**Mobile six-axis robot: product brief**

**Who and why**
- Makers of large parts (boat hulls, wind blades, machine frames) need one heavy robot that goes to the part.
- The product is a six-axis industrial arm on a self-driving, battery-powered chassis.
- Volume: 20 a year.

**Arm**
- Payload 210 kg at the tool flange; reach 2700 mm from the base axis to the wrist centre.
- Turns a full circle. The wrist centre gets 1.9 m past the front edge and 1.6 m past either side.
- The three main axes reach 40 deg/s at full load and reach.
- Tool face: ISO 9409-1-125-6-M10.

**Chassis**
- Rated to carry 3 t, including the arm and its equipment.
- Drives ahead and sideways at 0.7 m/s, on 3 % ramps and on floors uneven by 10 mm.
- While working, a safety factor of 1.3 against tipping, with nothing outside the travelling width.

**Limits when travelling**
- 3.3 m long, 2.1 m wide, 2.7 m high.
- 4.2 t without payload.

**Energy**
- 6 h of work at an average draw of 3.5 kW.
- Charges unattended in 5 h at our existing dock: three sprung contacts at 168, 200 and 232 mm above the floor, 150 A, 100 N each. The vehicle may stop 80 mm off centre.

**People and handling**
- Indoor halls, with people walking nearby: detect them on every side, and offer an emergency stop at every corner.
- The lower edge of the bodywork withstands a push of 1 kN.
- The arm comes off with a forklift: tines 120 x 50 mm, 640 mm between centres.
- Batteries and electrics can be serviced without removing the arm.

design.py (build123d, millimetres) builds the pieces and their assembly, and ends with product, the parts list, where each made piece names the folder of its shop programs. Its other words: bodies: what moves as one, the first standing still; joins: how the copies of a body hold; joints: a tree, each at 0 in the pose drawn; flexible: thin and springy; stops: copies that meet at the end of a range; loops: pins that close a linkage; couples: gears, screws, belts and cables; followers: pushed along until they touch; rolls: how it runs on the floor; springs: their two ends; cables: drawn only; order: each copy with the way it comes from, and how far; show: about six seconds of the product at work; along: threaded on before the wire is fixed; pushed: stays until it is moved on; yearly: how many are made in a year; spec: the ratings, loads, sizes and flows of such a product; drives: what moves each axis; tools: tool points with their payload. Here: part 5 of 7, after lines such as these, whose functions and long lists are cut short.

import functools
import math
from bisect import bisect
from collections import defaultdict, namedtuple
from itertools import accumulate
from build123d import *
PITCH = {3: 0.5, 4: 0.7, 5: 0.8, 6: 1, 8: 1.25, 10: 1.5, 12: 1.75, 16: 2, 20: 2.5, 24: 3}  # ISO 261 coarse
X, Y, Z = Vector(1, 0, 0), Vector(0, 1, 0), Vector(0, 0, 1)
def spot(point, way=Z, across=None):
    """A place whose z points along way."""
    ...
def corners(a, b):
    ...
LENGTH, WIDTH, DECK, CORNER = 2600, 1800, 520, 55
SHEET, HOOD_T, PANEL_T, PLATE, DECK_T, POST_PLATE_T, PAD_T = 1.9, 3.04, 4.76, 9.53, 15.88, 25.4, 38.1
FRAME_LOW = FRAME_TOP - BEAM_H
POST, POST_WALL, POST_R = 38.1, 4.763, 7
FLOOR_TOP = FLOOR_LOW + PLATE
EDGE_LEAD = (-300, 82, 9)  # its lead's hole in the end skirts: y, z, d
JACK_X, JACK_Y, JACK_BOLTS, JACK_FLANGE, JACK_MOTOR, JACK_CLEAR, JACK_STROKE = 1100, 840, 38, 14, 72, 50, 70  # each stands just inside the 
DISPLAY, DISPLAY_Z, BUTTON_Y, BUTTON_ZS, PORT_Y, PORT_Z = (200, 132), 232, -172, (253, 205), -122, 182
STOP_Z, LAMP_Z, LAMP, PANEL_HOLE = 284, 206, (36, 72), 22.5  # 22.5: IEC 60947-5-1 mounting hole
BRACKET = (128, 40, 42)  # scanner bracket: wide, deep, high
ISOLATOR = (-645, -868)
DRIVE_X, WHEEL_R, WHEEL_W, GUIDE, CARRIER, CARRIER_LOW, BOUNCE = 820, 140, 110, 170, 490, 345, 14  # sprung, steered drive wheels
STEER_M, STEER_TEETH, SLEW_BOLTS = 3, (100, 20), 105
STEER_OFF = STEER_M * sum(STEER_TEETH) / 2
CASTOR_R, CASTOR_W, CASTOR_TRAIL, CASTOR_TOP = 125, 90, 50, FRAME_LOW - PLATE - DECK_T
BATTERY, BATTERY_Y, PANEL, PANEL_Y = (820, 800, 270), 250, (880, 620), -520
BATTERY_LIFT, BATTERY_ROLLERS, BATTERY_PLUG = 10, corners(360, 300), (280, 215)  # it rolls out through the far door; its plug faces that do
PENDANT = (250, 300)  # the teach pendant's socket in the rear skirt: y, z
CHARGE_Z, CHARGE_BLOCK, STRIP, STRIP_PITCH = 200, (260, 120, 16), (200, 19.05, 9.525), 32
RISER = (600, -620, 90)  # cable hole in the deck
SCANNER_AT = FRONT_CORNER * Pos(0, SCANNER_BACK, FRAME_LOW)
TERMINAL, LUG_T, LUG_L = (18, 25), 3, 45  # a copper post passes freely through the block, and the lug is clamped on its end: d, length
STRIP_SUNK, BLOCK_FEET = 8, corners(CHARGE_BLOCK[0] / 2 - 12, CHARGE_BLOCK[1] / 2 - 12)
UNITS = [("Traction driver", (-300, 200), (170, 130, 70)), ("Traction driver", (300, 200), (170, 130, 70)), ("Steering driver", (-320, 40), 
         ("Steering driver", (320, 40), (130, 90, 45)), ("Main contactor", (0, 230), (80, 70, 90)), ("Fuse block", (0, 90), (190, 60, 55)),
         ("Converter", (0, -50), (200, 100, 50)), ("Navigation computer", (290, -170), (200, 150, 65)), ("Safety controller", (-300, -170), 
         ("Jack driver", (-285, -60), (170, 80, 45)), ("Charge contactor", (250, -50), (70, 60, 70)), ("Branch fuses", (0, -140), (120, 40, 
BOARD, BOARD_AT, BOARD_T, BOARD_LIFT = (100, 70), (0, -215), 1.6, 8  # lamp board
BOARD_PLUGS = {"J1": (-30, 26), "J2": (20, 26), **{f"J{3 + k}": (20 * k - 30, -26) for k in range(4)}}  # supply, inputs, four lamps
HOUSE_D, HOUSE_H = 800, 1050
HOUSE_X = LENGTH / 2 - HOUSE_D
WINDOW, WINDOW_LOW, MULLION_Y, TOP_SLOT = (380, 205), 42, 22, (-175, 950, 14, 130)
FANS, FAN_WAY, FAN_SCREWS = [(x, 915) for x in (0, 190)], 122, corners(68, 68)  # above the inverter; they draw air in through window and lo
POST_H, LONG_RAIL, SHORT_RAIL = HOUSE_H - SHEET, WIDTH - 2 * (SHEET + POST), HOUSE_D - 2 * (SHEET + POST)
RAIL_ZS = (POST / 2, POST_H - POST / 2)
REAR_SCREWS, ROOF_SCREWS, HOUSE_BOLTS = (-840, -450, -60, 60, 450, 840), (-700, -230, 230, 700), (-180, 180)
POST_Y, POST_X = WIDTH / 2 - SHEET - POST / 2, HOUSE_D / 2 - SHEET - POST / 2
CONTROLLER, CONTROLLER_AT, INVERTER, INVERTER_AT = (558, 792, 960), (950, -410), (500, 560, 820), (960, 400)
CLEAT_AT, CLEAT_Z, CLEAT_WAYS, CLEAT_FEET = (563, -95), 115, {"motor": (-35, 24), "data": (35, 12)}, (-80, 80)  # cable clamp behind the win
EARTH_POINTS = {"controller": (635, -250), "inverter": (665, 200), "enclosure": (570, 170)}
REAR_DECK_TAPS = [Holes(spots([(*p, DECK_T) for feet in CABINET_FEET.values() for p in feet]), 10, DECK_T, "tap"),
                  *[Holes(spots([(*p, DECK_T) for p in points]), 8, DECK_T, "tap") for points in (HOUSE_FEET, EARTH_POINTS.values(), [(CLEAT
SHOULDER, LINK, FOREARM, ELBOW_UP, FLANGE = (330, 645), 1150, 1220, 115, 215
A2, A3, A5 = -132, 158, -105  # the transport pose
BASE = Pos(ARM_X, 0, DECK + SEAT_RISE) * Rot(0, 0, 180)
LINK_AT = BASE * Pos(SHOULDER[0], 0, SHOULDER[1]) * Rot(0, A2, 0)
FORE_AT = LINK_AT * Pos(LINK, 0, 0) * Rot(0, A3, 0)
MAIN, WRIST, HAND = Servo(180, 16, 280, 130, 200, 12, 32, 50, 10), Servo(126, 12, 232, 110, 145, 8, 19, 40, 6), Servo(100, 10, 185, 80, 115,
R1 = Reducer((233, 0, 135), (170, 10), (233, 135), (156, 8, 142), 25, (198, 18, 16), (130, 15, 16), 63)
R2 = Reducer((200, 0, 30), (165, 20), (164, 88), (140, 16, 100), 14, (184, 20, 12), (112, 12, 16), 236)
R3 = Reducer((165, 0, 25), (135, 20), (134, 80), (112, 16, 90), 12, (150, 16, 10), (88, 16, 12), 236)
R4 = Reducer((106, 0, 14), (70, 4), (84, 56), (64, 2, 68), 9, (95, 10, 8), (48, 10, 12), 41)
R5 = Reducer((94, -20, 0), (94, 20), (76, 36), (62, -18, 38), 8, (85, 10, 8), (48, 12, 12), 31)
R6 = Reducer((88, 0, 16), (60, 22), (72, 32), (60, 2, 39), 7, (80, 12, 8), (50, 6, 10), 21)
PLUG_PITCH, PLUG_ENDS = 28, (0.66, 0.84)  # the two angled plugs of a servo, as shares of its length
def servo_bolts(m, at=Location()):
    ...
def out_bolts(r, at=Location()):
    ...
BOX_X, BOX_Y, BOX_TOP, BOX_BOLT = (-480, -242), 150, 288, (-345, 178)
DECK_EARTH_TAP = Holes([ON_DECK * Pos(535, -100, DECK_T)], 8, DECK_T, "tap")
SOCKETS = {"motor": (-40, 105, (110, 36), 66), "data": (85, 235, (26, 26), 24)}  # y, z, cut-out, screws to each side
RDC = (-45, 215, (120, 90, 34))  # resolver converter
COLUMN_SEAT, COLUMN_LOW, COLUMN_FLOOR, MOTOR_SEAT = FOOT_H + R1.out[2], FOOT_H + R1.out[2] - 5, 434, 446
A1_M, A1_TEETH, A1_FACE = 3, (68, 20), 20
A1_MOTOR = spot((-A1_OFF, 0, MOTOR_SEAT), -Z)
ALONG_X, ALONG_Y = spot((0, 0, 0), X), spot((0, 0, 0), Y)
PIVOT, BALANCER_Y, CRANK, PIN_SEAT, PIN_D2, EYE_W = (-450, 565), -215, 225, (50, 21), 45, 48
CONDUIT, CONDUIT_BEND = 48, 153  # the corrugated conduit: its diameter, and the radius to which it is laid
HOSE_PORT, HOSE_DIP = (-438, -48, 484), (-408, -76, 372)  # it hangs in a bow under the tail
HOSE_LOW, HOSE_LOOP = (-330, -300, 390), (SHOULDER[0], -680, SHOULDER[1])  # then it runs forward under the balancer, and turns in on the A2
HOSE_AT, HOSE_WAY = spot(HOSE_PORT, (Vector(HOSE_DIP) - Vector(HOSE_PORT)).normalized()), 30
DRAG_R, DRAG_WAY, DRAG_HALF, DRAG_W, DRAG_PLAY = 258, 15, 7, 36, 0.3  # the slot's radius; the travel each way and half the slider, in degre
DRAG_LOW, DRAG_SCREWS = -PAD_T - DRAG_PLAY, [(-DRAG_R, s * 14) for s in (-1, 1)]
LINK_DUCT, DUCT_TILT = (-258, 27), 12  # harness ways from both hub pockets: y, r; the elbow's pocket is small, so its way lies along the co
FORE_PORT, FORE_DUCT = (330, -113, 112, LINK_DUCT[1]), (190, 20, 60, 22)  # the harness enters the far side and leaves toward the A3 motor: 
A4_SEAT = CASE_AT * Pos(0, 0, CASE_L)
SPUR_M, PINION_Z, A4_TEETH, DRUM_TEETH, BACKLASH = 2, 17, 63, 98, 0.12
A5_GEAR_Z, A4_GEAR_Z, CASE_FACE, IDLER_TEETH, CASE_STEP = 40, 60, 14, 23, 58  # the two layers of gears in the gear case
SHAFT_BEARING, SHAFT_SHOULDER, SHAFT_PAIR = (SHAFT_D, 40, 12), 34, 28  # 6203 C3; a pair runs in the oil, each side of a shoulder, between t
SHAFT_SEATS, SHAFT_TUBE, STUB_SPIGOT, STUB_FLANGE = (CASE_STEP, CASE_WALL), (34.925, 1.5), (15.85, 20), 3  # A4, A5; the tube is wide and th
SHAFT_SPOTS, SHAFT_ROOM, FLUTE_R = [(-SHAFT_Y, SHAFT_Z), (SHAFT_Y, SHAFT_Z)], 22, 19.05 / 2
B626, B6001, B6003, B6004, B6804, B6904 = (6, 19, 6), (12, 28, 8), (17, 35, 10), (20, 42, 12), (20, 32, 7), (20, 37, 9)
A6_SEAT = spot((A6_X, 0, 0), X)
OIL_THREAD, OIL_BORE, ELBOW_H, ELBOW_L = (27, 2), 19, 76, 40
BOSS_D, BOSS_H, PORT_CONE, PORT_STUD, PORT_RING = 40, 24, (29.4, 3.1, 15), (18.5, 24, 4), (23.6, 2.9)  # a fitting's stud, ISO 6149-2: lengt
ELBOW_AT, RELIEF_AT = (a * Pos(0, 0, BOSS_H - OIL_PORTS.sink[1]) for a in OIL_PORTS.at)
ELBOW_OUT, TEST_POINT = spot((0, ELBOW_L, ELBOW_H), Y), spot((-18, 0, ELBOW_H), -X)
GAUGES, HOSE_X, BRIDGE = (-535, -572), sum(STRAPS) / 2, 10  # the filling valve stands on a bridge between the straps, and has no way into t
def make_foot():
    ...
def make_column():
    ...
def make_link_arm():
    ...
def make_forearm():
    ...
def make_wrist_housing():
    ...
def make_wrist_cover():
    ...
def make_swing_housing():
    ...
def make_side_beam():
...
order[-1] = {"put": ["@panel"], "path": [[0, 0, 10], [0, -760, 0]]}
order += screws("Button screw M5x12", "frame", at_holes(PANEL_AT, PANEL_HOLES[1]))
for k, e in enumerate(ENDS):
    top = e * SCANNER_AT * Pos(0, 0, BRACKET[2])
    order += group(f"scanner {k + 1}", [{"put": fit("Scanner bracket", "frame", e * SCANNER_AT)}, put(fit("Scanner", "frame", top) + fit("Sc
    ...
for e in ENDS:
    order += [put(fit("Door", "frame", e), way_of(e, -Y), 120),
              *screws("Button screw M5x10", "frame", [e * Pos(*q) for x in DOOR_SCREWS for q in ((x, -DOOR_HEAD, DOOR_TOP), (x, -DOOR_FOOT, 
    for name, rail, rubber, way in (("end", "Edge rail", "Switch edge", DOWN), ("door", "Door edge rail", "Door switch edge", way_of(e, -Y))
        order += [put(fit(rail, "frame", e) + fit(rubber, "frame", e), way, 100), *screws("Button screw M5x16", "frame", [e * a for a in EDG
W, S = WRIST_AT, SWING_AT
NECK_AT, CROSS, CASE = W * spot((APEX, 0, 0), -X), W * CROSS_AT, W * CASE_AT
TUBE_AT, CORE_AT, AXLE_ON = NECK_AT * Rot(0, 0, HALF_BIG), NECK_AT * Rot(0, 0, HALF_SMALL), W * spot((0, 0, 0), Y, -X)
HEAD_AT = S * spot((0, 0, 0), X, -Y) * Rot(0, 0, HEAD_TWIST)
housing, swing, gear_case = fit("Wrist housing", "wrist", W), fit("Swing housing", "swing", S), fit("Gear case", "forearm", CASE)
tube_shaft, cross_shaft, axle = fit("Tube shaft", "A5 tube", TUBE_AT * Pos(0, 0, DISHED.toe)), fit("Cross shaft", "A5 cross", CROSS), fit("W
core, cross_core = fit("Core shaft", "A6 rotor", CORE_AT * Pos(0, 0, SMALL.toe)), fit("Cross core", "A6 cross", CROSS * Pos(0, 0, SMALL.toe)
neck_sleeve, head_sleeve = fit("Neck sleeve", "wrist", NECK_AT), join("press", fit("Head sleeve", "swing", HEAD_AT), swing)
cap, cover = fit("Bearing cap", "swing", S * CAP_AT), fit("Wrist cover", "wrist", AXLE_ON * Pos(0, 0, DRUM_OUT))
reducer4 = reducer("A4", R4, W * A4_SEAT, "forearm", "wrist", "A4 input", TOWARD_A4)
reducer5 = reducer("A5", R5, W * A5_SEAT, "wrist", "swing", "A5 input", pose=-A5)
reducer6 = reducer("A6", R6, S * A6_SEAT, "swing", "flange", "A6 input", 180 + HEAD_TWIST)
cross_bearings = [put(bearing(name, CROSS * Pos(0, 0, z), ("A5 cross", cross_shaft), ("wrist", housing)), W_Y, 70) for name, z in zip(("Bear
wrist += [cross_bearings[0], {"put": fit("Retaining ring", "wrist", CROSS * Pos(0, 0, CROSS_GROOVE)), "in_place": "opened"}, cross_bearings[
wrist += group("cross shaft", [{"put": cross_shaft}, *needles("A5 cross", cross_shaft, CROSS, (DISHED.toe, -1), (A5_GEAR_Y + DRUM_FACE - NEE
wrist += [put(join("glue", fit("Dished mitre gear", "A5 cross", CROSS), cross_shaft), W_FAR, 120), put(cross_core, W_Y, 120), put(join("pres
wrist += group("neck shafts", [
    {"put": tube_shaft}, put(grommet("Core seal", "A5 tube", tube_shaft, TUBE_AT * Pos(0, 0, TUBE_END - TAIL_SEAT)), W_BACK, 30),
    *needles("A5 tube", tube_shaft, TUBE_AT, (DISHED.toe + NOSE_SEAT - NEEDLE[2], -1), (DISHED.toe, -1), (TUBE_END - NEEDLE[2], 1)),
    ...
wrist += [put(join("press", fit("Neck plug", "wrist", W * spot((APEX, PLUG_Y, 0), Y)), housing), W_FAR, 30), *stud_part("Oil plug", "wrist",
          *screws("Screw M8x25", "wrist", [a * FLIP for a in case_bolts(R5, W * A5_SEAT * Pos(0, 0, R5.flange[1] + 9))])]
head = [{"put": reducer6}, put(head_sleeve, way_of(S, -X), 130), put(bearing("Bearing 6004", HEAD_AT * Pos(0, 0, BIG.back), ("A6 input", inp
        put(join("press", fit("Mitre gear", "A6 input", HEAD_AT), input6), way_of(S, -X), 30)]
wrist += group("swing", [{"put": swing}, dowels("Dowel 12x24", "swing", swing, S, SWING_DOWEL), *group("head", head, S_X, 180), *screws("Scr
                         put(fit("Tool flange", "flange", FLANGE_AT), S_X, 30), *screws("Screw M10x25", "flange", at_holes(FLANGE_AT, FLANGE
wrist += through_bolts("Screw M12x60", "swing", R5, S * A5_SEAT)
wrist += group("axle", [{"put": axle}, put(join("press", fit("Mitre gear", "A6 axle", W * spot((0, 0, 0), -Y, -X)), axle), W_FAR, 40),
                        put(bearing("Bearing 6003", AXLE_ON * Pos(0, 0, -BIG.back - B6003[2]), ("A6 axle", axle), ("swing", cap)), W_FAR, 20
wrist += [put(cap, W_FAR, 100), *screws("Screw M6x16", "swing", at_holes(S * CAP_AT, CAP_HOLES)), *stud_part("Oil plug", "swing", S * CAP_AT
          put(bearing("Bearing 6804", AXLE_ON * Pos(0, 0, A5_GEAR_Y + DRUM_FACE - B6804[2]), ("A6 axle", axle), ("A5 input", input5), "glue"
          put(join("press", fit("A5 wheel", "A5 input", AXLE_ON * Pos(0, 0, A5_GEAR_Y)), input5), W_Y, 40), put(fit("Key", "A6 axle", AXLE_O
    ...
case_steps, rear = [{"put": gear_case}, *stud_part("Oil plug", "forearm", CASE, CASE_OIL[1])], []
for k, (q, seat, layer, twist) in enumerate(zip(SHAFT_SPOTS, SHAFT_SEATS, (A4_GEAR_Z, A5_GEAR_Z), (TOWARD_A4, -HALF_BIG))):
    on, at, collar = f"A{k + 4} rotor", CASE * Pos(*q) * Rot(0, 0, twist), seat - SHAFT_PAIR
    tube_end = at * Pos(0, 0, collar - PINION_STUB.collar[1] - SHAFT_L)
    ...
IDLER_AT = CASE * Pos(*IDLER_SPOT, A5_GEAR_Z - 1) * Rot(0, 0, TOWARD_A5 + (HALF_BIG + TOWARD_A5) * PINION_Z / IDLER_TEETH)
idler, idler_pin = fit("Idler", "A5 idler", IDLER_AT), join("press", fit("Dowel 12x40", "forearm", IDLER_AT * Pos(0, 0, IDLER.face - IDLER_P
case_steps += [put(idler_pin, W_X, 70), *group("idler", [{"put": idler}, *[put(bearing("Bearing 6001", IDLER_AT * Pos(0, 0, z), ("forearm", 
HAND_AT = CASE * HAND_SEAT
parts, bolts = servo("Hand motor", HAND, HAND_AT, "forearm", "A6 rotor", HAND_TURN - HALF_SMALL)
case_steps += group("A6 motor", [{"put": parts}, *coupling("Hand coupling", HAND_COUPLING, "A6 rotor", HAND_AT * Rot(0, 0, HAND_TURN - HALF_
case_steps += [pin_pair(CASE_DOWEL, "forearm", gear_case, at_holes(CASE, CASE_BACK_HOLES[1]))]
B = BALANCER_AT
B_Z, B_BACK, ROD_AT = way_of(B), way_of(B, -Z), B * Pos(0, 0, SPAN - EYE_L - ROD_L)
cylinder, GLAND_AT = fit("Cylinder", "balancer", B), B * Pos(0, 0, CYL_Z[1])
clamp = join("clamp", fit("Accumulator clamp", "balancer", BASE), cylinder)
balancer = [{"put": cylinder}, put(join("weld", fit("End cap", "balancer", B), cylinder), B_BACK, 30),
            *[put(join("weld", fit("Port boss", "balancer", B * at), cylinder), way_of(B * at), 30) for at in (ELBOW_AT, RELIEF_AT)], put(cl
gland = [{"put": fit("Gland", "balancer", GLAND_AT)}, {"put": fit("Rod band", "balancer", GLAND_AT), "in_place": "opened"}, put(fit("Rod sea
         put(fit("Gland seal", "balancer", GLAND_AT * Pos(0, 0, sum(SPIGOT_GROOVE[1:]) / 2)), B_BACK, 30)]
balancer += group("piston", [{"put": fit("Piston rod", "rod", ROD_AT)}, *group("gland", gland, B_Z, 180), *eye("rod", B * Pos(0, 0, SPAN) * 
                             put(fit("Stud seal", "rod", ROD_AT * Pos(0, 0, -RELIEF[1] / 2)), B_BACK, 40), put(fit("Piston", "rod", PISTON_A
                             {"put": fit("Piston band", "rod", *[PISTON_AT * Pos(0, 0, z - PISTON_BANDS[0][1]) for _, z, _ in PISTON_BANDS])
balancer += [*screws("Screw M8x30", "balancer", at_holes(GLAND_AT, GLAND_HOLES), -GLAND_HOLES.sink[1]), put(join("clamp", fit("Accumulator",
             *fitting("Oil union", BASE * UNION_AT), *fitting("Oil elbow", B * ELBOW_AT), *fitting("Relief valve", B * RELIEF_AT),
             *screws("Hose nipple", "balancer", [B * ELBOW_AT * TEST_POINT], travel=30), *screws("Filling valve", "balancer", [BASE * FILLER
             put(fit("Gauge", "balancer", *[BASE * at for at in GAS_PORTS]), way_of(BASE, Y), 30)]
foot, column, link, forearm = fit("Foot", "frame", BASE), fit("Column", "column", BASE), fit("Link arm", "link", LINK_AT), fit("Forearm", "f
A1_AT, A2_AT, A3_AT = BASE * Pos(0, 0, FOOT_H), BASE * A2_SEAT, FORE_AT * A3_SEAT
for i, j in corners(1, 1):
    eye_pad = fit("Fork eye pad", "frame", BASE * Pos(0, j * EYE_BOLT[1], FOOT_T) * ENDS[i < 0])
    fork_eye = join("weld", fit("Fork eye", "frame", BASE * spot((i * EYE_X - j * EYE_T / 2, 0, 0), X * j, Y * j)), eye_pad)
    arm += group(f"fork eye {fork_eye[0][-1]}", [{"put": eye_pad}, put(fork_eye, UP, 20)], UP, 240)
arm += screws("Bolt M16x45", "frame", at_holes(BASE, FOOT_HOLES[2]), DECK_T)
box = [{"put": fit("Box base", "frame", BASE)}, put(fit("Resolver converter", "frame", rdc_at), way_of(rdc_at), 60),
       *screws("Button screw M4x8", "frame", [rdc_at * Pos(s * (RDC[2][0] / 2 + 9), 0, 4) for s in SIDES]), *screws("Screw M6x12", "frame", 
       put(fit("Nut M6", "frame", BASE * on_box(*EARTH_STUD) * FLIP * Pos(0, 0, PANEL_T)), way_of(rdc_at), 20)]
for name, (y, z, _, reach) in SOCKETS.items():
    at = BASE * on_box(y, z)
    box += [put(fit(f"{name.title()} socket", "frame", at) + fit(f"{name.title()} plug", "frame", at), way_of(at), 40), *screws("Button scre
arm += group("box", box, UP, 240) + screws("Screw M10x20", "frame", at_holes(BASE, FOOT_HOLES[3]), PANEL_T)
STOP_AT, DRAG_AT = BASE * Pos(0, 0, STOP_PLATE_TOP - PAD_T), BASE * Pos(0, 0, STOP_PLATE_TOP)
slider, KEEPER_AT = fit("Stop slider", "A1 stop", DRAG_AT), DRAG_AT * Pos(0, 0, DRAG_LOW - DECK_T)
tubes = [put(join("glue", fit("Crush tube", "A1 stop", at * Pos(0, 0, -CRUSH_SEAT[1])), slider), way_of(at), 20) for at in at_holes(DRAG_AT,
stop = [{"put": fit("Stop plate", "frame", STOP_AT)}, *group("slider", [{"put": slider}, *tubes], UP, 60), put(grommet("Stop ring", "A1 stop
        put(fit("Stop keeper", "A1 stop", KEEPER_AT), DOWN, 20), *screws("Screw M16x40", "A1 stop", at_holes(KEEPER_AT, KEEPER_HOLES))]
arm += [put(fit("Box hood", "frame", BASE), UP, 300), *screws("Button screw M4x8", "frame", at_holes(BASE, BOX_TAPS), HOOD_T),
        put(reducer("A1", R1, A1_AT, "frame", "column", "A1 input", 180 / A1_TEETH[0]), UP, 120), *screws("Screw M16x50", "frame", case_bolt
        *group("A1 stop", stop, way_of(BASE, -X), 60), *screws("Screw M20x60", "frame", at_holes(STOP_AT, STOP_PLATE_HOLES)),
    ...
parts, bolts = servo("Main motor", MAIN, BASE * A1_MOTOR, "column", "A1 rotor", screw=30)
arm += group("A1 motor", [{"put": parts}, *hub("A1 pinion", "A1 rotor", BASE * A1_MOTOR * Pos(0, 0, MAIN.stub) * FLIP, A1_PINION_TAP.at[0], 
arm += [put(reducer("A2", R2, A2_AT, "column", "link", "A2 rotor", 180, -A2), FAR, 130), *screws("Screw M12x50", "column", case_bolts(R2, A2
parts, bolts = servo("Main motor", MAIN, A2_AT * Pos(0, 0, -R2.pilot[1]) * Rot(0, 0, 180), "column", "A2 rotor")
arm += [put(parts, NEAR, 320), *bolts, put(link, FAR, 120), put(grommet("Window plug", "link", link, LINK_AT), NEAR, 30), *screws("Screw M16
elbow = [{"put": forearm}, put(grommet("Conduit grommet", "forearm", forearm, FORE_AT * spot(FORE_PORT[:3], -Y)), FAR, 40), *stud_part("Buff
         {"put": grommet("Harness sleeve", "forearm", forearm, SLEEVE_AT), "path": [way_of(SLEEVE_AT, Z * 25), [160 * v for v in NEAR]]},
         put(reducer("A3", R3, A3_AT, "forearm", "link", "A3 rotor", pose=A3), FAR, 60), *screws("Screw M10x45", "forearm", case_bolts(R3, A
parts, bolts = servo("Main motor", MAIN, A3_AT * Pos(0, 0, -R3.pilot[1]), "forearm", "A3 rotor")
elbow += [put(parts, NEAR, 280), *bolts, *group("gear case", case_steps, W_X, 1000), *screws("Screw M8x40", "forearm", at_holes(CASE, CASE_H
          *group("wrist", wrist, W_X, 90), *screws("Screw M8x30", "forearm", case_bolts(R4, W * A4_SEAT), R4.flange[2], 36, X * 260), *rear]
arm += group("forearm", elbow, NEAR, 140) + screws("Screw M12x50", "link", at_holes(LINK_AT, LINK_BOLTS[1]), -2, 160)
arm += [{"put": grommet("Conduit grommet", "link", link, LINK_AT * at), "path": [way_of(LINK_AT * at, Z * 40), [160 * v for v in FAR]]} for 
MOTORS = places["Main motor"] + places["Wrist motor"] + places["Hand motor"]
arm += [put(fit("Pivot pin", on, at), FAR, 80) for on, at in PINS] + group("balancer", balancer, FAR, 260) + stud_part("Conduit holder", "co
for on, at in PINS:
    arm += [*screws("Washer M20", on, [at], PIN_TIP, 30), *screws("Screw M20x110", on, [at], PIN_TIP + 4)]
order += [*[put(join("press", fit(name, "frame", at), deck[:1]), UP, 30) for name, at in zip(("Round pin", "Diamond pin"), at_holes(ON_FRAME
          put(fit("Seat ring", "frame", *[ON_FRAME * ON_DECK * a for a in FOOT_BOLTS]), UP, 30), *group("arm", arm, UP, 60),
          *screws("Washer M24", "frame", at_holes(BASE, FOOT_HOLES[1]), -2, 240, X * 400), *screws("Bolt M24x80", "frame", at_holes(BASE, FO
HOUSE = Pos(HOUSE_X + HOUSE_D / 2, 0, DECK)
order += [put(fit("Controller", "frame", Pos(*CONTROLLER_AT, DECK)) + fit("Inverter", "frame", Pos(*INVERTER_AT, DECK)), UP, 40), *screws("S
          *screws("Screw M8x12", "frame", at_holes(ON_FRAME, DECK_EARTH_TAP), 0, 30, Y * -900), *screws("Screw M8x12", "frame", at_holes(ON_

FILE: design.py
corner_posts = fit("Corner post", "frame", *[HOUSE * tube_at((i * POST_X, j * POST_Y, POST_H / 2), Z, Y * j) for i, j in corners(1, 1)])
front_rails = fit("Front rail", "frame", *[HOUSE * tube_at((-POST_X, 0, z), -Y, -X) for z in RAIL_ZS])
rear_rails = fit("Rear rail", "frame", *[HOUSE * tube_at((POST_X, 0, z), Y, X) for z in RAIL_ZS])
side_rails = [fit("Side rail", "frame", *[HOUSE * e * Pos(0, -POST_Y, z) for z in RAIL_ZS]) for e in ENDS]
mullion = join("weld", fit("Mullion", "frame", HOUSE * tube_at((-POST_X, MULLION_Y, POST_H / 2), Z, -X)), front_rails)
join("weld", front_rails, corner_posts[:2]), join("weld", rear_rails, corner_posts[2:]), join("weld", side_rails[0], corner_posts[::2]), join("weld", side_rails[1], corner_posts[1::2])
order += group("house frame", [{"put": corner_posts[:1]}, put(front_rails, (0, 1, 0), 20), put(mullion, (-1, 0, 0), 60), put(corner_posts[1:2], (0, 1, 0), 20), put(side_rails[0] + side_rails[1], (1, 0, 0), 20),
                               put(corner_posts[2:], (1, 0, 0), 20), put(rear_rails, (1, 0, 0), 60)], UP, 1000)
RAIL_EARTH = HOUSE * Pos(-POST_X, ROOF_SCREWS[2], POST)
order += [*screws("Screw M8x20", "frame", at_holes(ON_FRAME, REAR_DECK_TAPS[1]), POST_WALL, 60), *screws("Button screw M4x8", "frame", [RAIL_EARTH], 0, 30, X * -200),
          put(fit("Cable clamp", "frame", Pos(*CLEAT_AT, DECK)), UP, 30), *screws("Screw M8x20", "frame", at_holes(ON_FRAME, REAR_DECK_TAPS[3]), 8)]
FAN_PANEL_AT = spot((HOUSE_D / 2 - SHEET, WIDTH / 4, 0), X)
for name, at in [("front", spot((SHEET - HOUSE_D / 2, 0, 0), -X, -Y)), *[("side", e * spot((0, SHEET - WIDTH / 2, 0), -Y)) for e in ENDS], ("rear", Pos(0, -WIDTH / 2) * FAN_PANEL_AT), ("fan", FAN_PANEL_AT)]:
    panel = fit(f"{name.title()} panel", "frame", HOUSE * at)
    if name == "fan":
        order += group("fans", [{"put": panel}, put(fit("Fan", "frame", *[HOUSE * at * Pos(*q, SHEET) for q in FANS]), way_of(at), 60),
                                *screws("Button screw M4x8", "frame", [HOUSE * at * Pos(*q) * FLIP for q in FAN_HOLES])], way_of(at), 60)
    else:
        order.append(put(panel, way_of(at), 30))
    order += screws("Button screw M4x8", "frame", [HOUSE * at * Pos(*q, SHEET) for q in PANELS[name][1] if q not in FAN_HOLES])
order += [put(fit("Roof", "frame", HOUSE * Pos(0, 0, POST_H)), UP, 30), *screws("Button screw M4x8", "frame", [HOUSE * Pos(*q, HOUSE_H) for q in ROOF_HOLES])]


# ---------------------------------------------------------------- how it moves
def hinge(name, on, moves, at, **more):
    return {"name": name, "type": "hinge", "on": on, "moves": moves, "at": list(at.position), "axis": way_of(at), **more}


def thread(m, at, z0, z1, male=False, pitch=None):
    return {"male": male, "d": m, "pitch": pitch or PITCH[m], "from": list((at * Pos(0, 0, z0)).position), "to": list((at * Pos(0, 0, z1)).position)}


def output_threads(r):
    return [thread(r.out_bolts[2], a, r.out[2], r.out[2] - 2 * r.out_bolts[2]) for a in out_bolts(r)]


def motor_threads(r):
    return [thread(MAIN.screw, a, -r.pilot[1], 0) for a in servo_bolts(MAIN)]


def coupling_thread(c):
    return [thread(c.screw, coupling_screw(c), 0, c.motor.shaft / 2 - c.r)]


def port_thread(at=HERE, male=True):
    return thread(OIL_THREAD[0], at, -PORT_STUD[2], -PORT_STUD[0] if male else -BOSS_H, male, OIL_THREAD[1])


def neck_thread(wall=SHEET):
    return [thread(22, HERE, 0, -wall - 10, True, 1)]


# The ranges of the six axes are the controller's; the buffers of A1 to A3 stand beyond them
joints = [hinge("A1", "frame", "column", BASE * Pos(0, 0, COLUMN_SEAT), range=[-185, 185]),
          hinge("A2", "column", "link", BASE * spot((SHOULDER[0], -100, SHOULDER[1]), Y), range=[-140 - A2, -5 - A2]),
          hinge("A3", "link", "forearm", FORE_AT * spot((0, -160, 0), Y), range=[-120 - A3, 168 - A3]),
          hinge("A4", "forearm", "wrist", W * A4_SEAT * Pos(0, 0, 30), range=[-350, 350]),
          hinge("A5", "wrist", "swing", W * spot((0, 60, 0), Y), range=[-125 - A5, 125 - A5]),
          hinge("A6", "swing", "flange", S * A6_SEAT * Pos(0, 0, 20), range=[-350, 350]),
          hinge("A1 input", "column", "A1 input", A1_AT * Pos(0, 0, 80)), hinge("A1 rotor", "column", "A1 rotor", BASE * A1_MOTOR * FLIP),
          hinge("A2 rotor", "column", "A2 rotor", A2_AT), hinge("A3 rotor", "forearm", "A3 rotor", A3_AT),
          hinge("A4 input", "forearm", "A4 input", W * A4_SEAT * Pos(0, 0, 30)),
          *[hinge(f"A{k + 4} rotor", "forearm", f"A{k + 4} rotor", CASE * Pos(*q, SHAFT_SEATS[k] - SHAFT_PAIR / 2)) for k, q in enumerate(SHAFT_SPOTS)],
          hinge("A5 idler", "forearm", "A5 idler", IDLER_AT * Pos(0, 0, B6001[2])),
          hinge("A5 input", "wrist", "A5 input", AXLE_ON * Pos(0, 0, 70)), hinge("A5 cross", "wrist", "A5 cross", CROSS * Pos(0, 0, 70)), hinge("A5 tube", "wrist", "A5 tube", NECK_AT * Pos(0, 0, 54) * FLIP),
          hinge("A6 input", "swing", "A6 input", HEAD_AT * Pos(0, 0, 48)), hinge("A6 axle", "swing", "A6 axle", AXLE_ON * Pos(0, 0, -47)),
          hinge("A6 cross", "wrist", "A6 cross", CROSS * Pos(0, 0, 70)), hinge("A6 rotor", "wrist", "A6 rotor", HAND_AT),
          hinge("A1 stop", "frame", "A1 stop", DRAG_AT * Pos(0, 0, DRAG_LOW / 2), range=[-DRAG_WAY, DRAG_WAY]),
          hinge("balancer pivot", "column", "balancer", B * ALONG_X),
          {"name": "balancer stroke", "type": "slide", "on": "balancer", "moves": "rod", "at": list(GLAND_AT.position), "axis": B_Z, "range": [-60, 205]}]
# The wrist is a differential: A4 also turns the A5 idler and the A6 rotor, and A5 the A6 cross. Here each follows one joint
couples = [{"follows": "A1 input", "drive": "A1", "ratio": -R1.ratio, "between": ["A1 reducer input-1", "A1 reducer output-1"], "unit": True},
           {"follows": "A1 rotor", "drive": "A1 input", "ratio": -A1_TEETH[0] / A1_TEETH[1], "between": ["A1 pinion-1", "A1 reducer input-1"]},
           *[{"follows": f"A{k} {part}", "drive": f"A{k}", "ratio": r.ratio, "between": [f"A{k} reducer input-1", f"A{k} reducer output-1"], "unit": True}
             for k, part, r in ((2, "rotor", R2), (3, "rotor", R3), (4, "input", R4), (5, "input", R5), (6, "input", R6))],
           {"follows": "A4 rotor", "drive": "A4 input", "ratio": -A4_TEETH / PINION_Z, "between": ["Shaft pinion-1", "A4 wheel-1"]},
           {"follows": "A5 cross", "drive": "A5 input", "ratio": -DRUM_TEETH / PINION_Z, "between": ["Cross shaft-1", "A5 wheel-1"]},
           {"follows": "A5 tube", "drive": "A5 cross", "ratio": 1, "between": ["Dished mitre gear-2", "Dished mitre gear-1"]},
           {"follows": "A5 idler", "drive": "A5 tube", "ratio": -PINION_Z / IDLER_TEETH, "between": ["Idler-1", "Tube pinion-1"]},
           {"follows": "A5 rotor", "drive": "A5 idler", "ratio": -IDLER_TEETH / PINION_Z, "between": ["Shaft pinion-2", "Idler-1"]},
           {"follows": "A6 axle", "drive": "A6 input", "ratio": 1, "between": ["Mitre gear-2", "Mitre gear-1"]},
           {"follows": "A6 cross", "drive": "A6 axle", "ratio": -DRUM_TEETH / PINION_Z, "between": ["A6 pinion-1", "A6 wheel-1"]},
           {"follows": "A6 rotor", "drive": "A6 cross", "ratio": 1, "between": ["Small mitre gear-2", "Small mitre gear-1"]}]
# Torque at the joint: the motor's 27 / 70 (main), 11 / 28 (wrist) or 7 / 18 N m (hand), times the ratio, times 0.8, and no more than the reducer's rating (2.5 times that at peak).
# The A6 motor turns with A5 as well as with A4
drives = [{"joint": joint, "by": [f"{motor}-{k}", f"{motor} rotor-{k}"], "rated": rated, "peak": peak, "speed": speed, "brake": True, **more} for joint, motor, k, rated, peak, speed, more in (
    ("A1", "Main motor", 1, 4600, 12000, 120, {}), ("A2", "Main motor", 2, 5100, 13200, 115, {}), ("A3", "Main motor", 3, 5000, 12000, 112, {}), ("A4", "Wrist motor", 1, 1300, 3250, 179, {}),
    ("A5", "Wrist motor", 2, 1300, 3250, 172, {"with": "A4"}), ("A6", "Hand motor", 1, 675, 1700, 220, {"with": "A4"}))]
stops = [{"joint": "A1 stop", "at": -s * DRAG_WAY, "between": [f"Crush tube-{k}", "Stop plate-1"]} for k, s in enumerate(SIDES, 1)]
for k, at in enumerate(CASTORS, 1):
    joints += [hinge(f"castor {k}", "frame", f"castor {k}", at * Pos(0, 0, CASTOR_TOP - 45)), hinge(f"castor wheel {k}", f"castor {k}", f"castor wheel {k}", at * CASTOR_AXLE)]
for k, at in enumerate(JACKS, 1):
    joints.append({"name": f"jack {k}", "type": "slide", "on": "frame", "moves": f"ram {k}", "at": list((at * Pos(0, 0, 120)).position), "axis": list(DOWN), "range": [0, JACK_STROKE]})
    drives.append({"joint": f"jack {k}", "by": [f"Jack-{k}", f"Jack ram-{k}"], "rated": 20000, "peak": 30000, "speed": 5, "brake": True})
    stops += [{"joint": f"jack {k}", "at": end, "between": [f"Jack ram-{k}", f"Jack-{k}"]} for end in (0, JACK_STROKE)]
for k, (end, at) in enumerate(MODULES.items(), 1):  # the floor holds each sprung wheel at 0; it drops to its stop when the jacks lift the chassis
    joints += [{"name": f"{end} spring", "type": "slide", "on": "frame", "moves": f"{end} carrier", "at": list((at * Pos(GUIDE, GUIDE, CARRIER_LOW)).position), "axis": [0, 0, 1], "range": [-BOUNCE, BOUNCE], "holds_by": "load"},
               hinge(f"{end} steering", f"{end} carrier", f"{end} fork", at * Pos(0, 0, RING_LOW + 12), range=[-100, 100]),
               hinge(f"{end} pinion", f"{end} carrier", f"{end} pinion", at * Pos(0, -STEER_OFF, CARRIER_LOW + 40)),
               hinge(f"{end} wheel", f"{end} fork", f"{end} wheel", at * AXLE_AT)]
    couples.append({"follows": f"{end} pinion", "drive": f"{end} steering", "ratio": -STEER_TEETH[0] / STEER_TEETH[1], "between": [f"Steering pinion-{k}", f"Wheel fork-{k}"]})
    drives += [{"joint": f"{end} wheel", "by": [f"Traction motor-{k}", f"Traction hub-{k}"], "rated": 340, "peak": 900, "speed": 330, "brake": True},
               {"joint": f"{end} steering", "by": [f"Steering motor-{k}", f"Steering pinion-{k}"], "rated": 400, "peak": 1000, "speed": 30, "brake": True}]
    stops += [{"joint": f"{end} spring", "at": BOUNCE, "between": [f"Guide bush-{4 * k}", f"Guide post-{4 * k}"]},
              {"joint": f"{end} spring", "at": -BOUNCE, "between": [f"Guide bush-{4 * k}", f"Pin washer-{4 * k}"]}]

# ---------------------------------------------------------------- cables
def lead(d, way, bend=0, finish="black rubber"):
    """A cable along straight runs with rounded corners; a corner is a point on the frame, or (body, point)."""
    on, points = zip(*[(q[0], Vector(q[1])) if len(tuple(q)) == 2 else ("frame", Vector(q)) for q in way])
    runs = [b - a for a, b in zip(points, points[1:])]
    through = [(on[0], points[0], runs[0])]
    for k, (u, v) in enumerate(zip(runs, runs[1:]), 1):
        back = min(max(bend, 4 * d) * math.tan(math.radians(u.get_angle(v)) / 2) + 2, 0.49 * u.length, 0.49 * v.length)
        through += [(on[k], points[k] - u.normalized() * back, u), (on[k], points[k] + v.normalized() * back, v)]
    return {"d": d, "finish": finish, "through": [[b, list(q), list(w.normalized())] for b, q, w in (*through, (on[-1], points[-1], runs[-1]))]}


def along(on, frame, *points):
    return [(on, (frame * Pos(*q)).position) for q in points]


def swept(way, radius):
    """The same way, with each sharp corner cut into several that lie round an arc of this radius."""
    out = way[:1]
    for (_, a), (on, b), (_, c) in zip(way, way[1:], way[2:]):
        u, v = (b - a).normalized(), (c - b).normalized()
        angle, inward = math.radians(u.get_angle(v)), (v - u * u.dot(v)).normalized()
        steps = math.ceil(u.get_angle(v) / 40)
        middle, reach = b - u * radius * math.tan(angle / 2) + inward * radius, radius / math.cos(angle / steps / 2)
        out += [(on, middle + (u * math.sin(t := angle * (k + 0.5) / steps) - inward * math.cos(t)) * reach) for k in range(steps)]
    return out + way[-1:]


def beside(way, u, v):
    """The same way, moved sideways for one strand of a bundle."""
    points, side, out = [q for _, q in way], Y, []
    for k, (on, q) in enumerate(way):
        ahead = sum(((b - a).normalized() for a, b in zip(points[max(k - 1, 0):k + 1], points[max(k, 1):k + 2])), Vector()).normalized()
        side = (side - ahead * side.dot(ahead)).normalized()
        out.append((on, q + side * u + ahead.cross(side) * v))
    return out


def plug_of(on, at, m, k, back=False):
    """The last straight of a lead into a motor's power (0) or resolver (1) plug."""
    y, z = PLUG_PITCH * (k - 0.5), -m.length * PLUG_ENDS[back]
    return along(on, at, (m.side / 2 + 10, y, z + (-60 if back else 60)), (m.side / 2 + 10, y, z))


def coil(turns, start):
    """Spare length that lies in turns (radius, height) on the deck."""
    steps = [(r + (s - r) * k / 8, z + (w - z) * k / 8) for (r, z), (s, w) in zip(turns, turns[1:]) for k in range(8)]
    return [(COIL[0] + r / math.cos(math.pi / 8) * math.cos(a := math.radians(start - 45 * k)), COIL[1] + r / math.cos(math.pi / 8) * math.sin(a), DECK + z) for k, (r, z) in enumerate(steps)]


def unit(k, x=0, y=0, high=250):
    """Out of the top of a unit on the electrical panel."""
    _, (u, v), size = UNITS[k]
    return [(u + x, PANEL_Y + v + y, FLOOR_TOP + PANEL_T + size[2]), (u + x, PANEL_Y + v + y, high)]


def link_up(d, a, b, finish="black rubber"):
    return lead(d, a + b[::-1], finish=finish)


def behind(at, wall=SHEET):
    return [(at * Pos(0, 0, -wall - z)).position for z in (80, 34)]


def lane(end, side, k):
    """Along the near skirt to one end, and behind that end's skirt to a side."""
    x, y, z = end * (LANE[0] - 9 * (k % 3)), -LANE[1] + 9 * (k % 3), LANE[2] - 9 * (k // 3)
    return [(end * 480, y, z), (x, y, z)] + [(x, side, z)] * (side > -700)


def to_battery(x, up, out=22):
    """Round the battery's rear end into its plug."""
    y, z = BATTERY_Y + BATTERY[1] / 2 + out, FLOOR_TOP + BATTERY_PLUG[1] + up
    return [(x, -260, z), (x, y, z), (BATTERY_PLUG[0] + 65, y, z)]


def terminal(k, high):
    x, y = BOARD_AT[0] + BOARD_PLUGS[k][0], PANEL_Y + BOARD_AT[1] + BOARD_PLUGS[k][1]
    return [(x, y, BOARD_PLACE.position.Z + BOARD_T + 2), (x, y, high)]


# 51.2 V, 400 A: battery (protection board, shunt, fuse, and a contactor that the isolator opens, and that closes once the inverter is precharged) > its plug > fuse block > inverter (300 A, 95 mm2), and > main contactor > the fuse block's drive bar
# Drive bar, a fuse for each: two traction drivers (70 A, 200 peak; 25 mm2), two steering drivers (18 A, 50 peak; 6 mm2), jack driver (four jacks of 12 A, with their limit switches)
# 51.2 V, 150 A: charging strips (plus, minus, pilot) > copper posts and lugs > charge contactor > fuse block; the strips are dead until the dock meets the pilot, and the battery's board allows the charge
# 24 V, 20 A: fuse block > converter > branch fuses > navigation computer (4 A), safety controller (4 A), lamp board (2 A), two fans (2 A each); the computer feeds the display and the service port, and the lamp board the four lamps
# 3 x 400 V, 20 A, isolated and monitored: inverter > controller > motor cable > one lead to each arm motor and its 24 V brake; six resolver leads > resolver converter > data cable > controller
# Inverter, controller, enclosure and arm each have an earth lead to a screw of their own on bare deck; their lugs, and the ties that hold the leads to the frame, are left off
# Each wheel and steering motor has its brake and encoder on its driver; the drivers and the battery's board (state of charge) hang on the computer's CAN bus
# Ethernet: computer > controller, for jobs and docking offsets. The teach pendant plugs into the rear skirt > controller. The balancer's pressure contact > resolver converter > controller
# Four stop buttons, key switch, start button, switch edge, tilt sensor and two scanners > safety controller > main contactor, safe torque off in the drivers, stop input of the controller
# The safety controller frees the arm only with the jacks down, and the wheels only with the jacks up and the arm folded
TRACTION, STEERING, CONTACTOR, FUSES, CONVERTER, COMPUTER, SAFETY, JACK_DRIVER, CHARGER, BRANCHES, TILT = (0, 1), (2, 3), 4, 5, 6, 7, 8, 9, 10, 11, 12
LANE, COIL, RED, EARTH = (1190, 778, 326), (130, -330), "#c0281e rubber", "#c9c92a rubber"
cables = [lead(16, [*unit(FUSES, -70, 0, 310), *to_battery(462, 26)], finish=RED), lead(16, [*unit(FUSES, 70, 0, 258), *to_battery(462, -26)]),
          lead(6, [(*ISOLATOR, FRAME_LOW - PLATE - 34), (*ISOLATOR, 240), (-635, -740, 240), (-470, -600, 260), (-160, -260, 292), *to_battery(440, 8)]),
          lead(5, [*unit(COMPUTER, 88, 30, 277), *to_battery(440, -8)]), lead(5, [*unit(CHARGER, 22, 18, 284), *to_battery(430, 0, 10)]), link_up(5, unit(TILT, 0, 0, 228), unit(SAFETY, 70, 45, 228)),
          lead(6, [*unit(COMPUTER, 88, 0, 225), (RISER[0] + 22, RISER[1] - 18, 225), (RISER[0] + 22, RISER[1] - 18, 800), (671, RISER[1] - 18, 800)]),
          lead(8, [(671, RISER[1] - 28, 840), (RISER[0] + 5, RISER[1] - 28, 840), (RISER[0] + 5, RISER[1] - 28, LANE[2] - 18), (RISER[0] + 5, 18 - LANE[1], LANE[2] - 18), *lane(1, -PENDANT[0], 8)[1:], *behind(ENDS[1] * on_end(*PENDANT))]),
          *[link_up(16, unit(FUSES, 20 * s, 0, 240), unit(CONTACTOR, 20 * s, 0, 240), RED) for s in SIDES], link_up(12, unit(FUSES, 84, 18, 215), unit(CHARGER, -20, 15, 215), RED),
          link_up(9, unit(FUSES, -84, -18, 195), unit(JACK_DRIVER, 60, 20, 195)), link_up(5, unit(SAFETY, -30, 45, 190), unit(JACK_DRIVER, -48, -25, 190)), link_up(5, unit(STEERING[0], 48, -25, 165), unit(JACK_DRIVER, 12, 25, 165)),
          link_up(8, unit(FUSES, 10, -15, 190), unit(CONVERTER, 10, 30, 190)), link_up(18, [(710, 250, 900), (600, 250, 900)], [(671, -150, 900), (600, -150, 900)]),
          link_up(8, unit(CONVERTER, 0, 0, 172), unit(BRANCHES, 0, 0, 172)), link_up(6, unit(BRANCHES, 50, 0, 180), unit(COMPUTER, -70, 40, 180)), link_up(6, unit(BRANCHES, -50, 0, 200), unit(SAFETY, 60, 35, 200)),
          link_up(6, unit(BRANCHES, -30, 10, 170), terminal("J1", 170)), link_up(5, unit(COMPUTER, -70, 0, 170), terminal("J2", 170)),
          link_up(5, unit(SAFETY, 60, 10, 210), unit(CONTACTOR, -30, -25, 210)), link_up(5, unit(SAFETY, 60, -30, 215), unit(COMPUTER, -70, -40, 215)),
          lead(7, [*unit(SAFETY, 40, -45, 235), (RISER[0] + 25, RISER[1], 235), (RISER[0] + 25, RISER[1], 760), (671, RISER[1], 760)])]
for s, start, finish in ((1, unit(FUSES, -45, 12, 320), RED), (-1, unit(FUSES, 40, 0, 300), "black rubber")):
    x, y = RISER[0] - 5 + 12 * s, RISER[1] + 18 * s
    cables.append(lead(16, [*start, (x, y, start[1][2]), (x, y, 595 - 12 * s), (x, 340 - 20 * s, 595 - 12 * s), (710, 340 - 20 * s, 595 - 12 * s)], finish=finish))
for k, (end, at) in enumerate(MODULES.items()):
    s, carrier, fork = SIDES[k], f"{end} carrier", f"{end} fork"
    cables += [link_up(14, unit(FUSES, 58 * s, 20, 225), unit(TRACTION[k], -60 * s, 40, 225)), link_up(9, unit(FUSES, 50 * s, -18, 185), unit(STEERING[k], -48 * s, 20, 185)),
               link_up(5, unit(COMPUTER, 60 + 10 * s, 55, 195), unit(STEERING[k], 0, -25, 195)), link_up(5, unit(STEERING[k], 24 * s, 30, 180), unit(TRACTION[k], 36 * s, -45, 180)),
               link_up(5, unit(SAFETY, 10 * s, 45, 205), unit(TRACTION[k], -12 * s, -45, 205))]
    for d, x in ((16, -11), (8, 11)):
        cables.append(lead(d, [*unit(TRACTION[k], (48 + x) * s, 40, 290), (s * (490 + x), -200, 290), (s * (490 + x), x, 420), *along(carrier, at, (x, -x, 420), (x, 45, 310)), *along(fork, at, (x, 105, 275), (x, 170, 250), (x, 215, 250))]))
    cables.append(lead(10, [*unit(STEERING[k], 48 * s, 0, 270), (s * 460, -330, 270), (s * 460, -300, 420), *along(carrier, at, (300, -300, 420), (110, -300, CARRIER_LOW + DECK_T + 46), (40, -300, CARRIER_LOW + DECK_T + 46))]))
    for j, corner in enumerate(CHAMFERS):
        y = (ENDS[k] * corner).position.Y * 0.89
        cables += [lead(5, [*unit(SAFETY, 30 * s + 8 * j, -20, 300 + 8 * j), *lane(s, y, j), *behind(ENDS[k] * on_chamfer(corner, STOP_Z))]),
                   lead(5, [*terminal(f"J{3 + 2 * k + j}", 290 - 8 * j), *lane(s, y, 3 + j), *behind(ENDS[k] * on_chamfer(corner, LAMP_Z))])]
    for j, jack in enumerate(JACKS[2 * k:2 * k + 2]):
        x, y, _ = (jack * Pos(0, -JACK_MOTOR)).position
        way = lane(s, math.copysign(LANE[1] - 20, y), 9 + 2 * j)
        z = way[0][2]
        cables.append(lead(8, [*unit(JACK_DRIVER, 36 * s + 24 * j - 12, 0, 275), *(way if j else way[:1]), (x, math.copysign(LANE[1] - 20, y), z), (x, y - math.copysign(30, y), z)]))
    way = [ENDS[k] * on_end(EDGE_LEAD[0], z) * Pos(0, 0, -back) for z, back in ((300, 65), (EDGE_LEAD[1], 65), (EDGE_LEAD[1], 0))]
    cables.append(lead(5, [*unit(SAFETY, 70 * s, -45, 250), *lane(s, way[0].position.Y, 7), *[a.position for a in way]]))
    x, y, z = (HOUSE * FAN_PANEL_AT * Pos(*FANS[k], SHEET - 40) * Pos(-54, -54)).position
    cables.append(lead(5, [*unit(BRANCHES, 18 + 16 * k, 0, 255), (RISER[0] - 22, RISER[1] + 8 + 12 * k, 255), (RISER[0] - 22, RISER[1] + 8 + 12 * k, z), (RISER[0] - 22, y, z), (x, y, z)]))
    scanner = (ENDS[k] * SCANNER_AT).position
    cables.append(lead(6, [*unit(SAFETY, 50 * s, -10, 280), *lane(s, scanner.Y * 0.94, 2), (scanner.X, scanner.Y, LANE[2] - 15), (scanner.X, scanner.Y, FRAME_LOW + BRACKET[2])]))
for k, (source, at) in enumerate(((COMPUTER, on_end(0, DISPLAY_Z) * Pos(0, 0, SHEET + 2)), (COMPUTER, on_end(PORT_Y, PORT_Z)), *[(SAFETY, on_end(BUTTON_Y, z)) for z in BUTTON_ZS])):
    cables.append(lead(5, [*unit(source, -30 + 8 * k, -30, 260 + 6 * k), *lane(-1, at.position.Y, 5 + k), *behind(at)]))
for j, d in ((-1, 12), (0, 5), (1, 12)):
    x, y, z = LENGTH / 2 + CHARGE_BLOCK[2] - STRIP_SUNK - TERMINAL[1] - 7, -LUG_L, CHARGE_Z + j * STRIP_PITCH
    cables.append(lead(d, [*(unit(CHARGER, 20 * j, -15, 262 + 14 * j) if j > -1 else unit(FUSES, 0, 18, 248)), (480, -790, 275 + 14 * j), (1215, -790, 275 + 14 * j), (1215, y - 400, z), (x, y - 120, z), (x, y, z)], finish=RED if j > 0 else "black rubber"))
for name, stud in (("controller", [(CONTROLLER_AT[0] - CONTROLLER[0] / 2 - x, -290, DECK + 60) for x in (0, 30)]), ("inverter", [(INVERTER_AT[0] - INVERTER[0] / 2 - x, 240, DECK + 50) for x in (0, 30)]),
                   ("enclosure", [(RAIL_EARTH * Pos(x, 0, 3.5)).position for x in (2, 45)]), ("arm", [(BASE * on_box(*EARTH_STUD) * Pos(0, 0, z)).position for z in (6, 50)])):
    x, y = EARTH_POINTS.get(name) or tuple(DECK_EARTH_TAP.at[0].position)[:2]
    cables.append(lead(6, [*stud, (x, y, DECK + 35), (x, y, DECK + 8)], finish=EARTH))

# From the controller through the window, in a coil on the deck, to the plugs on the foot
for name, turns, high in (("motor", [(304, 62), (317, 34), (291, 34), (278, 13), (304, 13), (330, 13), (356, 13)], 100), ("data", [(300, 82), (326, 58), (280, 58), (340, 36)], 225)):
    plug, y, d = BASE * on_box(*SOCKETS[name][:2]), CLEAT_AT[1] + CLEAT_WAYS[name][0], CLEAT_WAYS[name][1]
    loops = coil(turns, 0)[:-2]
    cables.append(lead(d, [(671, y, DECK + CLEAT_Z), (HOUSE_X - 50, y, DECK + CLEAT_Z), *loops, *along("frame", plug, (-60, high - SOCKETS[name][1] - 20, 400), (0, 20 * (d < 20), 230), (0, 0, 88))], 300))

# The arm's harness: a slack turn inside the foot, up the hollow A1 reducer, past the A1 motor, then in a corrugated conduit under the tail, through the link arm and round its end into the forearm.
# It is laid untwisted at the middle of each range, and held only at the box, the column's grommet and holder, and the grommets of link arm and forearm. It twists between those:
# A1 +-185 degrees in 1.9 m, A2 +-68 in 0.9 m, A3 +-144 in 1 m, all under the 180 degrees a metre of torsion cable
FOOT_WAY = along("frame", BASE, (-350, 0, 112), (-285, 0, 84), (-200, 0, 50), (-110, 175, 46), (110, 175, 46), (205, 0, 46), (120, -165, 48), (0, -150, 60), (0, 0, 85), (0, 0, 235))
COLUMN_WAY = along("column", BASE, (8, 0, 445), (20, 25, 520), (-25, 112, 538), (-165, 121, 538), (-238, 89, 545), (-325, 20, 562)) + along("column", BASE * HOSE_AT, (0, 0, -100))
ELBOW_LOOP = LINK_DUCT[0] - 2 * CONDUIT_BEND

CONDUIT_WAY = swept(along("column", BASE * HOSE_AT, (0, 0, -55)) + along("column", BASE, HOSE_DIP, HOSE_LOW, HOSE_LOOP)
                    + along("link", LINK_AT, (0, LINK_DUCT[0], 0), (230, LINK_DUCT[0], 0), (740, -250, 10), (LINK - 220, LINK_DUCT[0], 0), (LINK, LINK_DUCT[0], 0))
                    + along("forearm", FORE_AT, (0, ELBOW_LOOP, 0), (FORE_PORT[0], ELBOW_LOOP, FORE_PORT[2]), (FORE_PORT[0], -45, FORE_PORT[2])), CONDUIT_BEND)
ARM_WAY = COLUMN_WAY + CONDUIT_WAY[1:-1] + along("forearm", FORE_AT, (FORE_PORT[0], FORE_DUCT[1], FORE_PORT[2]))
ELBOW_WAY = along("forearm", FORE_AT, *[(FORE_DUCT[0] + s, FORE_DUCT[1], FORE_DUCT[2] + s) for s in (55, -46)])
for k in range(6):
    for j, d in enumerate((13 if k < 3 else 11, 7)):
        a = math.radians(90 * k + 45 * (j - 1))
        u, v = ((10.5, 16)[j] * math.cos(a), (10.5, 16)[j] * math.sin(a)) if k > 1 else ((12 * j - 7) * (1 - 2 * k), 27 * (2 * k - 1))
        start = along("frame", BASE, (BOX_X[0] + 16, SOCKETS["motor"][0] + 16 * k - 40, SOCKETS["motor"][1]), (BOX_X[0] + 70, SOCKETS["motor"][0] + 14 * k - 20, SOCKETS["motor"][1] + 4)) if j == 0 else \
            along("frame", BASE, (BOX_X[0] + PANEL_T + RDC[2][2], RDC[0] + 16 * k - 40, RDC[1] - 20), (BOX_X[0] + 85, RDC[0] + 12 * k - 10, RDC[1] - 30))
        drop = 14 * (k - 3) + 28 * j
        tail = [plug_of("column", MOTORS[0], MAIN, j),
                along("column", BASE, (40, 10 - 14 * j, 500), (190, 40, 600 + 28 * j)) + plug_of("column", MOTORS[1], MAIN, j),
                plug_of("forearm", MOTORS[2], MAIN, j),
                *[along("forearm", FORE_AT, (135, 30 + drop, -70), (60, 30 + drop, -116), (-105, 30 + drop, -112), (-122, 30 + drop, 35), (-205, 30 + drop / 2, 60)) + plug_of("forearm", MOTORS[k], WRIST, j)] * 2,
                along("forearm", FORE_AT, (440, 20 - 14 * j, 75)) + plug_of("forearm", MOTORS[5], HAND, j, True)][k]
        cables.append(lead(d, start + beside(FOOT_WAY + (ARM_WAY + ELBOW_WAY * (k < 5) if k > 1 else ARM_WAY[:1]), u, v) + tail, 4 * CONDUIT if k > 1 else 90))
cables += [lead(7, along("frame", BASE, (BOX_X[0] + 16, *SOCKETS["data"][:2]), (BOX_X[0] + 80, *SOCKETS["data"][:2]), (BOX_X[0] + 80, RDC[0] + 40, RDC[1] + 20), (BOX_X[0] + PANEL_T + RDC[2][2], RDC[0] + 40, RDC[1] + 20))),
           lead(CONDUIT, CONDUIT_WAY, finish="black plastic"),
           lead(5, along("balancer", BASE * GAS_PORTS[0], (0, 0, 20), (0, 0, 55)) + along("column", BASE, (-400, -115, 700), (12, -115, 705), (16, -50, 640), (6, -28, 445)) + beside(FOOT_WAY, 0, -20)[::-1]
                + along("frame", BASE, (BOX_X[0] + 85, RDC[0] + 20, RDC[1] + 5), (BOX_X[0] + PANEL_T + RDC[2][2], RDC[0] + 20, RDC[1] + 5))),
           # the balancer's oil pipe, 25 x 3, and the thin hose to its filling valve
           lead(OIL_BORE + 6, along("balancer", B * ELBOW_AT * ELBOW_OUT, (0, 0, 0), (0, 0, 30)) + along("balancer", BASE * UNION_AT, (0, 0, 64), (0, 0, 34)), finish="blackened steel"),
           lead(8, along("balancer", B * ELBOW_AT * TEST_POINT, (0, 0, 20), (0, 0, 60)) + along("balancer", BASE, (-175, BALANCER_Y - 70, 680), (-280, BALANCER_Y, 800), (HOSE_X, BALANCER_Y, 800), (HOSE_X, BALANCER_Y, FILLER_AT.position.Z + FILLER_H)), 90)]


def copies(name, shape):
    return [at * shape for at in places[name]]


if __name__ == "__main__":
    assembly = Compound(children=[
        *copies("Front deck", make_front_deck()),  # Front deck
        *copies("Rear deck", make_rear_deck()),  # Rear deck
        *copies("Side beam", make_side_beam()),  # Side beam
        *copies("End beam", make_end_beam()),  # End beam
        *copies("Spine", make_spine()),  # Spine
        *copies("Cross beam", make_cross_beam()),  # Cross beam
        *copies("Arm pad", make_arm_pad()),  # Arm pad
        *copies("Post plate", make_post_plate()),  # Post plate
        *copies("Castor plate", make_castor_plate()),  # Castor plate
        *copies("Castor packer", make_castor_packer()),  # Castor packer
        *copies("Front ledge", make_front_ledge()),  # Front ledge
        *copies("Rear ledge", make_rear_ledge()),  # Rear ledge
        *copies("Skirt post", make_skirt_post()),  # Skirt post
        *copies("Hanger", make_hanger()),  # Hanger
        *copies("Sill", make_sill()),  # Sill
        *copies("Floor plate", make_floor_plate()),  # Floor plate
        *copies("Door rail", make_door_rail()),  # Door rail
        *copies("Carrier", make_carrier()),  # Carrier
        *copies("Front skirt", make_front_skirt()),  # Front skirt
        *copies("Rear skirt", make_rear_skirt()),  # Rear skirt
        *copies("Side skirt", make_side_skirt()),  # Side skirt
        *copies("Door", make_door()),  # Door
        *copies("Front panel", make_front_panel()),  # Front panel
        *copies("Side panel", make_side_panel()),  # Side panel
        *copies("Rear panel", make_rear_panel()),  # Rear panel
        *copies("Fan panel", make_fan_panel()),  # Fan panel
        *copies("Roof", make_roof()),  # Roof
        *copies("Corner post", make_corner_post()),  # Corner post
        *copies("Front rail", make_front_rail()),  # Front rail
        *copies("Rear rail", make_rear_rail()),  # Rear rail
        *copies("Side rail", make_side_rail()),  # Side rail
        *copies("Mullion", make_mullion()),  # Mullion
        *copies("Scanner bracket", make_scanner_bracket()),  # Scanner bracket
        *copies("Electrical panel", make_electrical_panel()),  # Electrical panel
        *copies("Lamp board", make_lamp_board()),  # Lamp board
        *copies("Spring", make_spring()),  # Spring
        *copies("Guide bush", make_guide_bush()),  # Guide bush
        *copies("Lifting pin", make_lifting_pin()),  # Lifting pin
        *copies("Pin sleeve", make_pin_sleeve()),  # Pin sleeve
        *copies("Seat ring", make_seat_ring()),  # Seat ring
        *copies("Stop plate", make_stop_plate()),  # Stop plate
        *copies("Stop slider", make_stop_slider()),  # Stop slider
        *copies("Stop keeper", make_stop_keeper()),  # Stop keeper
        *copies("Crush tube", make_crush_tube()),  # Crush tube
        *copies("Contact block", make_contact_block()),  # Contact block
        *copies("Contact strip", make_contact_strip()),  # Contact strip
        *copies("Foot", make_foot()),  # Foot
        *copies("Column", make_column()),  # Column
        *copies("Link arm", make_link_arm()),  # Link arm
        *copies("Wrist housing", make_wrist_housing()),  # Wrist housing
        *copies("Swing housing", make_swing_housing()),  # Swing housing
        *copies("Forearm", make_forearm()),  # Forearm
        *copies("Wrist cover", make_wrist_cover()),  # Wrist cover
        *copies("Gear case", make_gear_case()),  # Gear case
        *copies("Neck plug", make_neck_plug()),  # Neck plug
        *copies("Bearing cap", make_bearing_cap()),  # Bearing cap
        *copies("Neck sleeve", make_neck_sleeve()),  # Neck sleeve
        *copies("Head sleeve", make_head_sleeve()),  # Head sleeve
        *copies("Fork eye", make_fork_eye()),  # Fork eye
        *copies("Fork eye pad", make_fork_eye_pad()),  # Fork eye pad
        *copies("Box base", make_box_base()),  # Box base
        *copies("Box hood", make_box_hood()),  # Box hood
        *copies("Core shaft", make_core_shaft()),  # Core shaft
        *copies("Cross core", make_cross_core()),  # Cross core
        *copies("Drive shaft", make_drive_shaft()),  # Drive shaft
        *copies("Pinion stub", make_pinion_stub()),  # Pinion stub
        *copies("Motor stub", make_motor_stub()),  # Motor stub
        *copies("Guide post", make_guide_post()),  # Guide post
        *copies("Tube shaft", make_tube_shaft()),  # Tube shaft
        *copies("Wrist axle", make_wrist_axle()),  # Wrist axle
        *copies("Pivot pin", make_pivot_pin()),  # Pivot pin
        *copies("Cross shaft", make_cross_shaft()),  # Cross shaft
        *copies("A1 pinion", make_a1_pinion()),  # A1 pinion
        *copies("Idler", make_idler()),  # Idler
        *copies("A4 wheel", make_a4_wheel()),  # A4 wheel
        *copies("A5 wheel", make_a5_wheel()),  # A5 wheel
        *copies("A6 wheel", make_a6_wheel()),  # A6 wheel
        *copies("Tool flange", make_tool_flange()),  # Tool flange
        *copies("Cylinder", make_cylinder()),  # Cylinder
        *copies("Port boss", make_port_boss()),  # Port boss
        *copies("End cap", make_end_cap()),  # End cap
        *copies("Gland", make_gland()),  # Gland
        *copies("Piston", make_piston()),  # Piston
        *copies("Piston rod", make_piston_rod()),  # Piston rod
        *copies("Balancer eye", make_balancer_eye()),  # Balancer eye
        *copies("Pin washer", make_pin_washer()),  # Pin washer
        *copies("Main motor", make_servo_case(MAIN)),  # Main motor
        *copies("Main motor cap", make_servo_cap(MAIN)),  # Main motor cap
        *copies("Main motor stator", make_servo_part(MAIN, 0)),  # Main motor stator
        *copies("Main motor rotor", make_servo_rotor(MAIN)),  # Main motor rotor
        *copies("Main motor brake", make_servo_part(MAIN, 1)),  # Main motor brake
        *copies("Main motor resolver", make_servo_part(MAIN, 2)),  # Main motor resolver
        *copies("Wrist motor", make_servo_case(WRIST)),  # Wrist motor
        *copies("Wrist motor stator", make_servo_part(WRIST, 0)),  # Wrist motor stator
        *copies("Wrist motor rotor", make_servo_rotor(WRIST)),  # Wrist motor rotor
        *copies("Wrist motor brake", make_servo_part(WRIST, 1)),  # Wrist motor brake
        *copies("Wrist motor resolver", make_servo_part(WRIST, 2)),  # Wrist motor resolver
        *copies("Hand motor", make_servo_case(HAND)),  # Hand motor
        *copies("Hand motor stator", make_servo_part(HAND, 0)),  # Hand motor stator
        *copies("Hand motor rotor", make_servo_rotor(HAND)),  # Hand motor rotor
        *copies("Hand motor brake", make_servo_part(HAND, 1)),  # Hand motor brake
        *copies("Hand motor resolver", make_servo_part(HAND, 2)),  # Hand motor resolver
        *copies("A1 reducer", make_reducer_case(R1)),  # A1 reducer
        *copies("A1 reducer bearing", make_race(R1)),  # A1 reducer bearing
        *copies("A1 reducer seal", make_reducer_seal(R1)),  # A1 reducer seal
        *copies("A1 reducer output", make_reducer_output(R1)),  # A1 reducer output
        *copies("A1 reducer input", make_reducer_input(R1)),  # A1 reducer input
        *copies("A2 reducer", make_reducer_case(R2)),  # A2 reducer
        *copies("A2 reducer bearing", make_race(R2)),  # A2 reducer bearing
        *copies("A2 reducer seal", make_reducer_seal(R2)),  # A2 reducer seal
        *copies("A2 reducer output", make_reducer_output(R2)),  # A2 reducer output
        *copies("A2 reducer input", make_reducer_input(R2)),  # A2 reducer input
        *copies("A2 reducer crank", make_crankshaft(R2)),  # A2 reducer crank
        *copies("A3 reducer", make_reducer_case(R3)),  # A3 reducer
        *copies("A3 reducer bearing", make_race(R3)),  # A3 reducer bearing
        *copies("A3 reducer seal", make_reducer_seal(R3)),  # A3 reducer seal
        *copies("A3 reducer output", make_reducer_output(R3)),  # A3 reducer output
        *copies("A3 reducer input", make_reducer_input(R3)),  # A3 reducer input
        *copies("A3 reducer crank", make_crankshaft(R3)),  # A3 reducer crank
        *copies("A4 reducer", make_reducer_case(R4)),  # A4 reducer
        *copies("A4 reducer bearing", make_race(R4)),  # A4 reducer bearing
        *copies("A4 reducer seal", make_reducer_seal(R4)),  # A4 reducer seal

        *copies("A4 reducer output", make_reducer_output(R4)),  # A4 reducer output
        *copies("A4 reducer input", make_reducer_input(R4)),  # A4 reducer input
        *copies("A5 reducer", make_reducer_case(R5)),  # A5 reducer
        *copies("A5 reducer bearing", make_race(R5)),  # A5 reducer bearing
        *copies("A5 reducer seal", make_reducer_seal(R5)),  # A5 reducer seal
        *copies("A5 reducer output", make_reducer_output(R5)),  # A5 reducer output
        *copies("A5 reducer input", make_reducer_input(R5)),  # A5 reducer input
        *copies("A6 reducer", make_reducer_case(R6)),  # A6 reducer
        *copies("A6 reducer bearing", make_race(R6)),  # A6 reducer bearing
        *copies("A6 reducer seal", make_reducer_seal(R6)),  # A6 reducer seal
        *copies("A6 reducer output", make_reducer_output(R6)),  # A6 reducer output
        *copies("A6 reducer input", make_reducer_input(R6)),  # A6 reducer input
        *copies("A6 reducer crank", make_crankshaft(R6)),  # A6 reducer crank
        *copies("Bearing 626 inner", make_bearing(B626, True)),  # Bearing 626 inner
        *copies("Bearing 626 outer", make_bearing(B626, False)),  # Bearing 626 outer
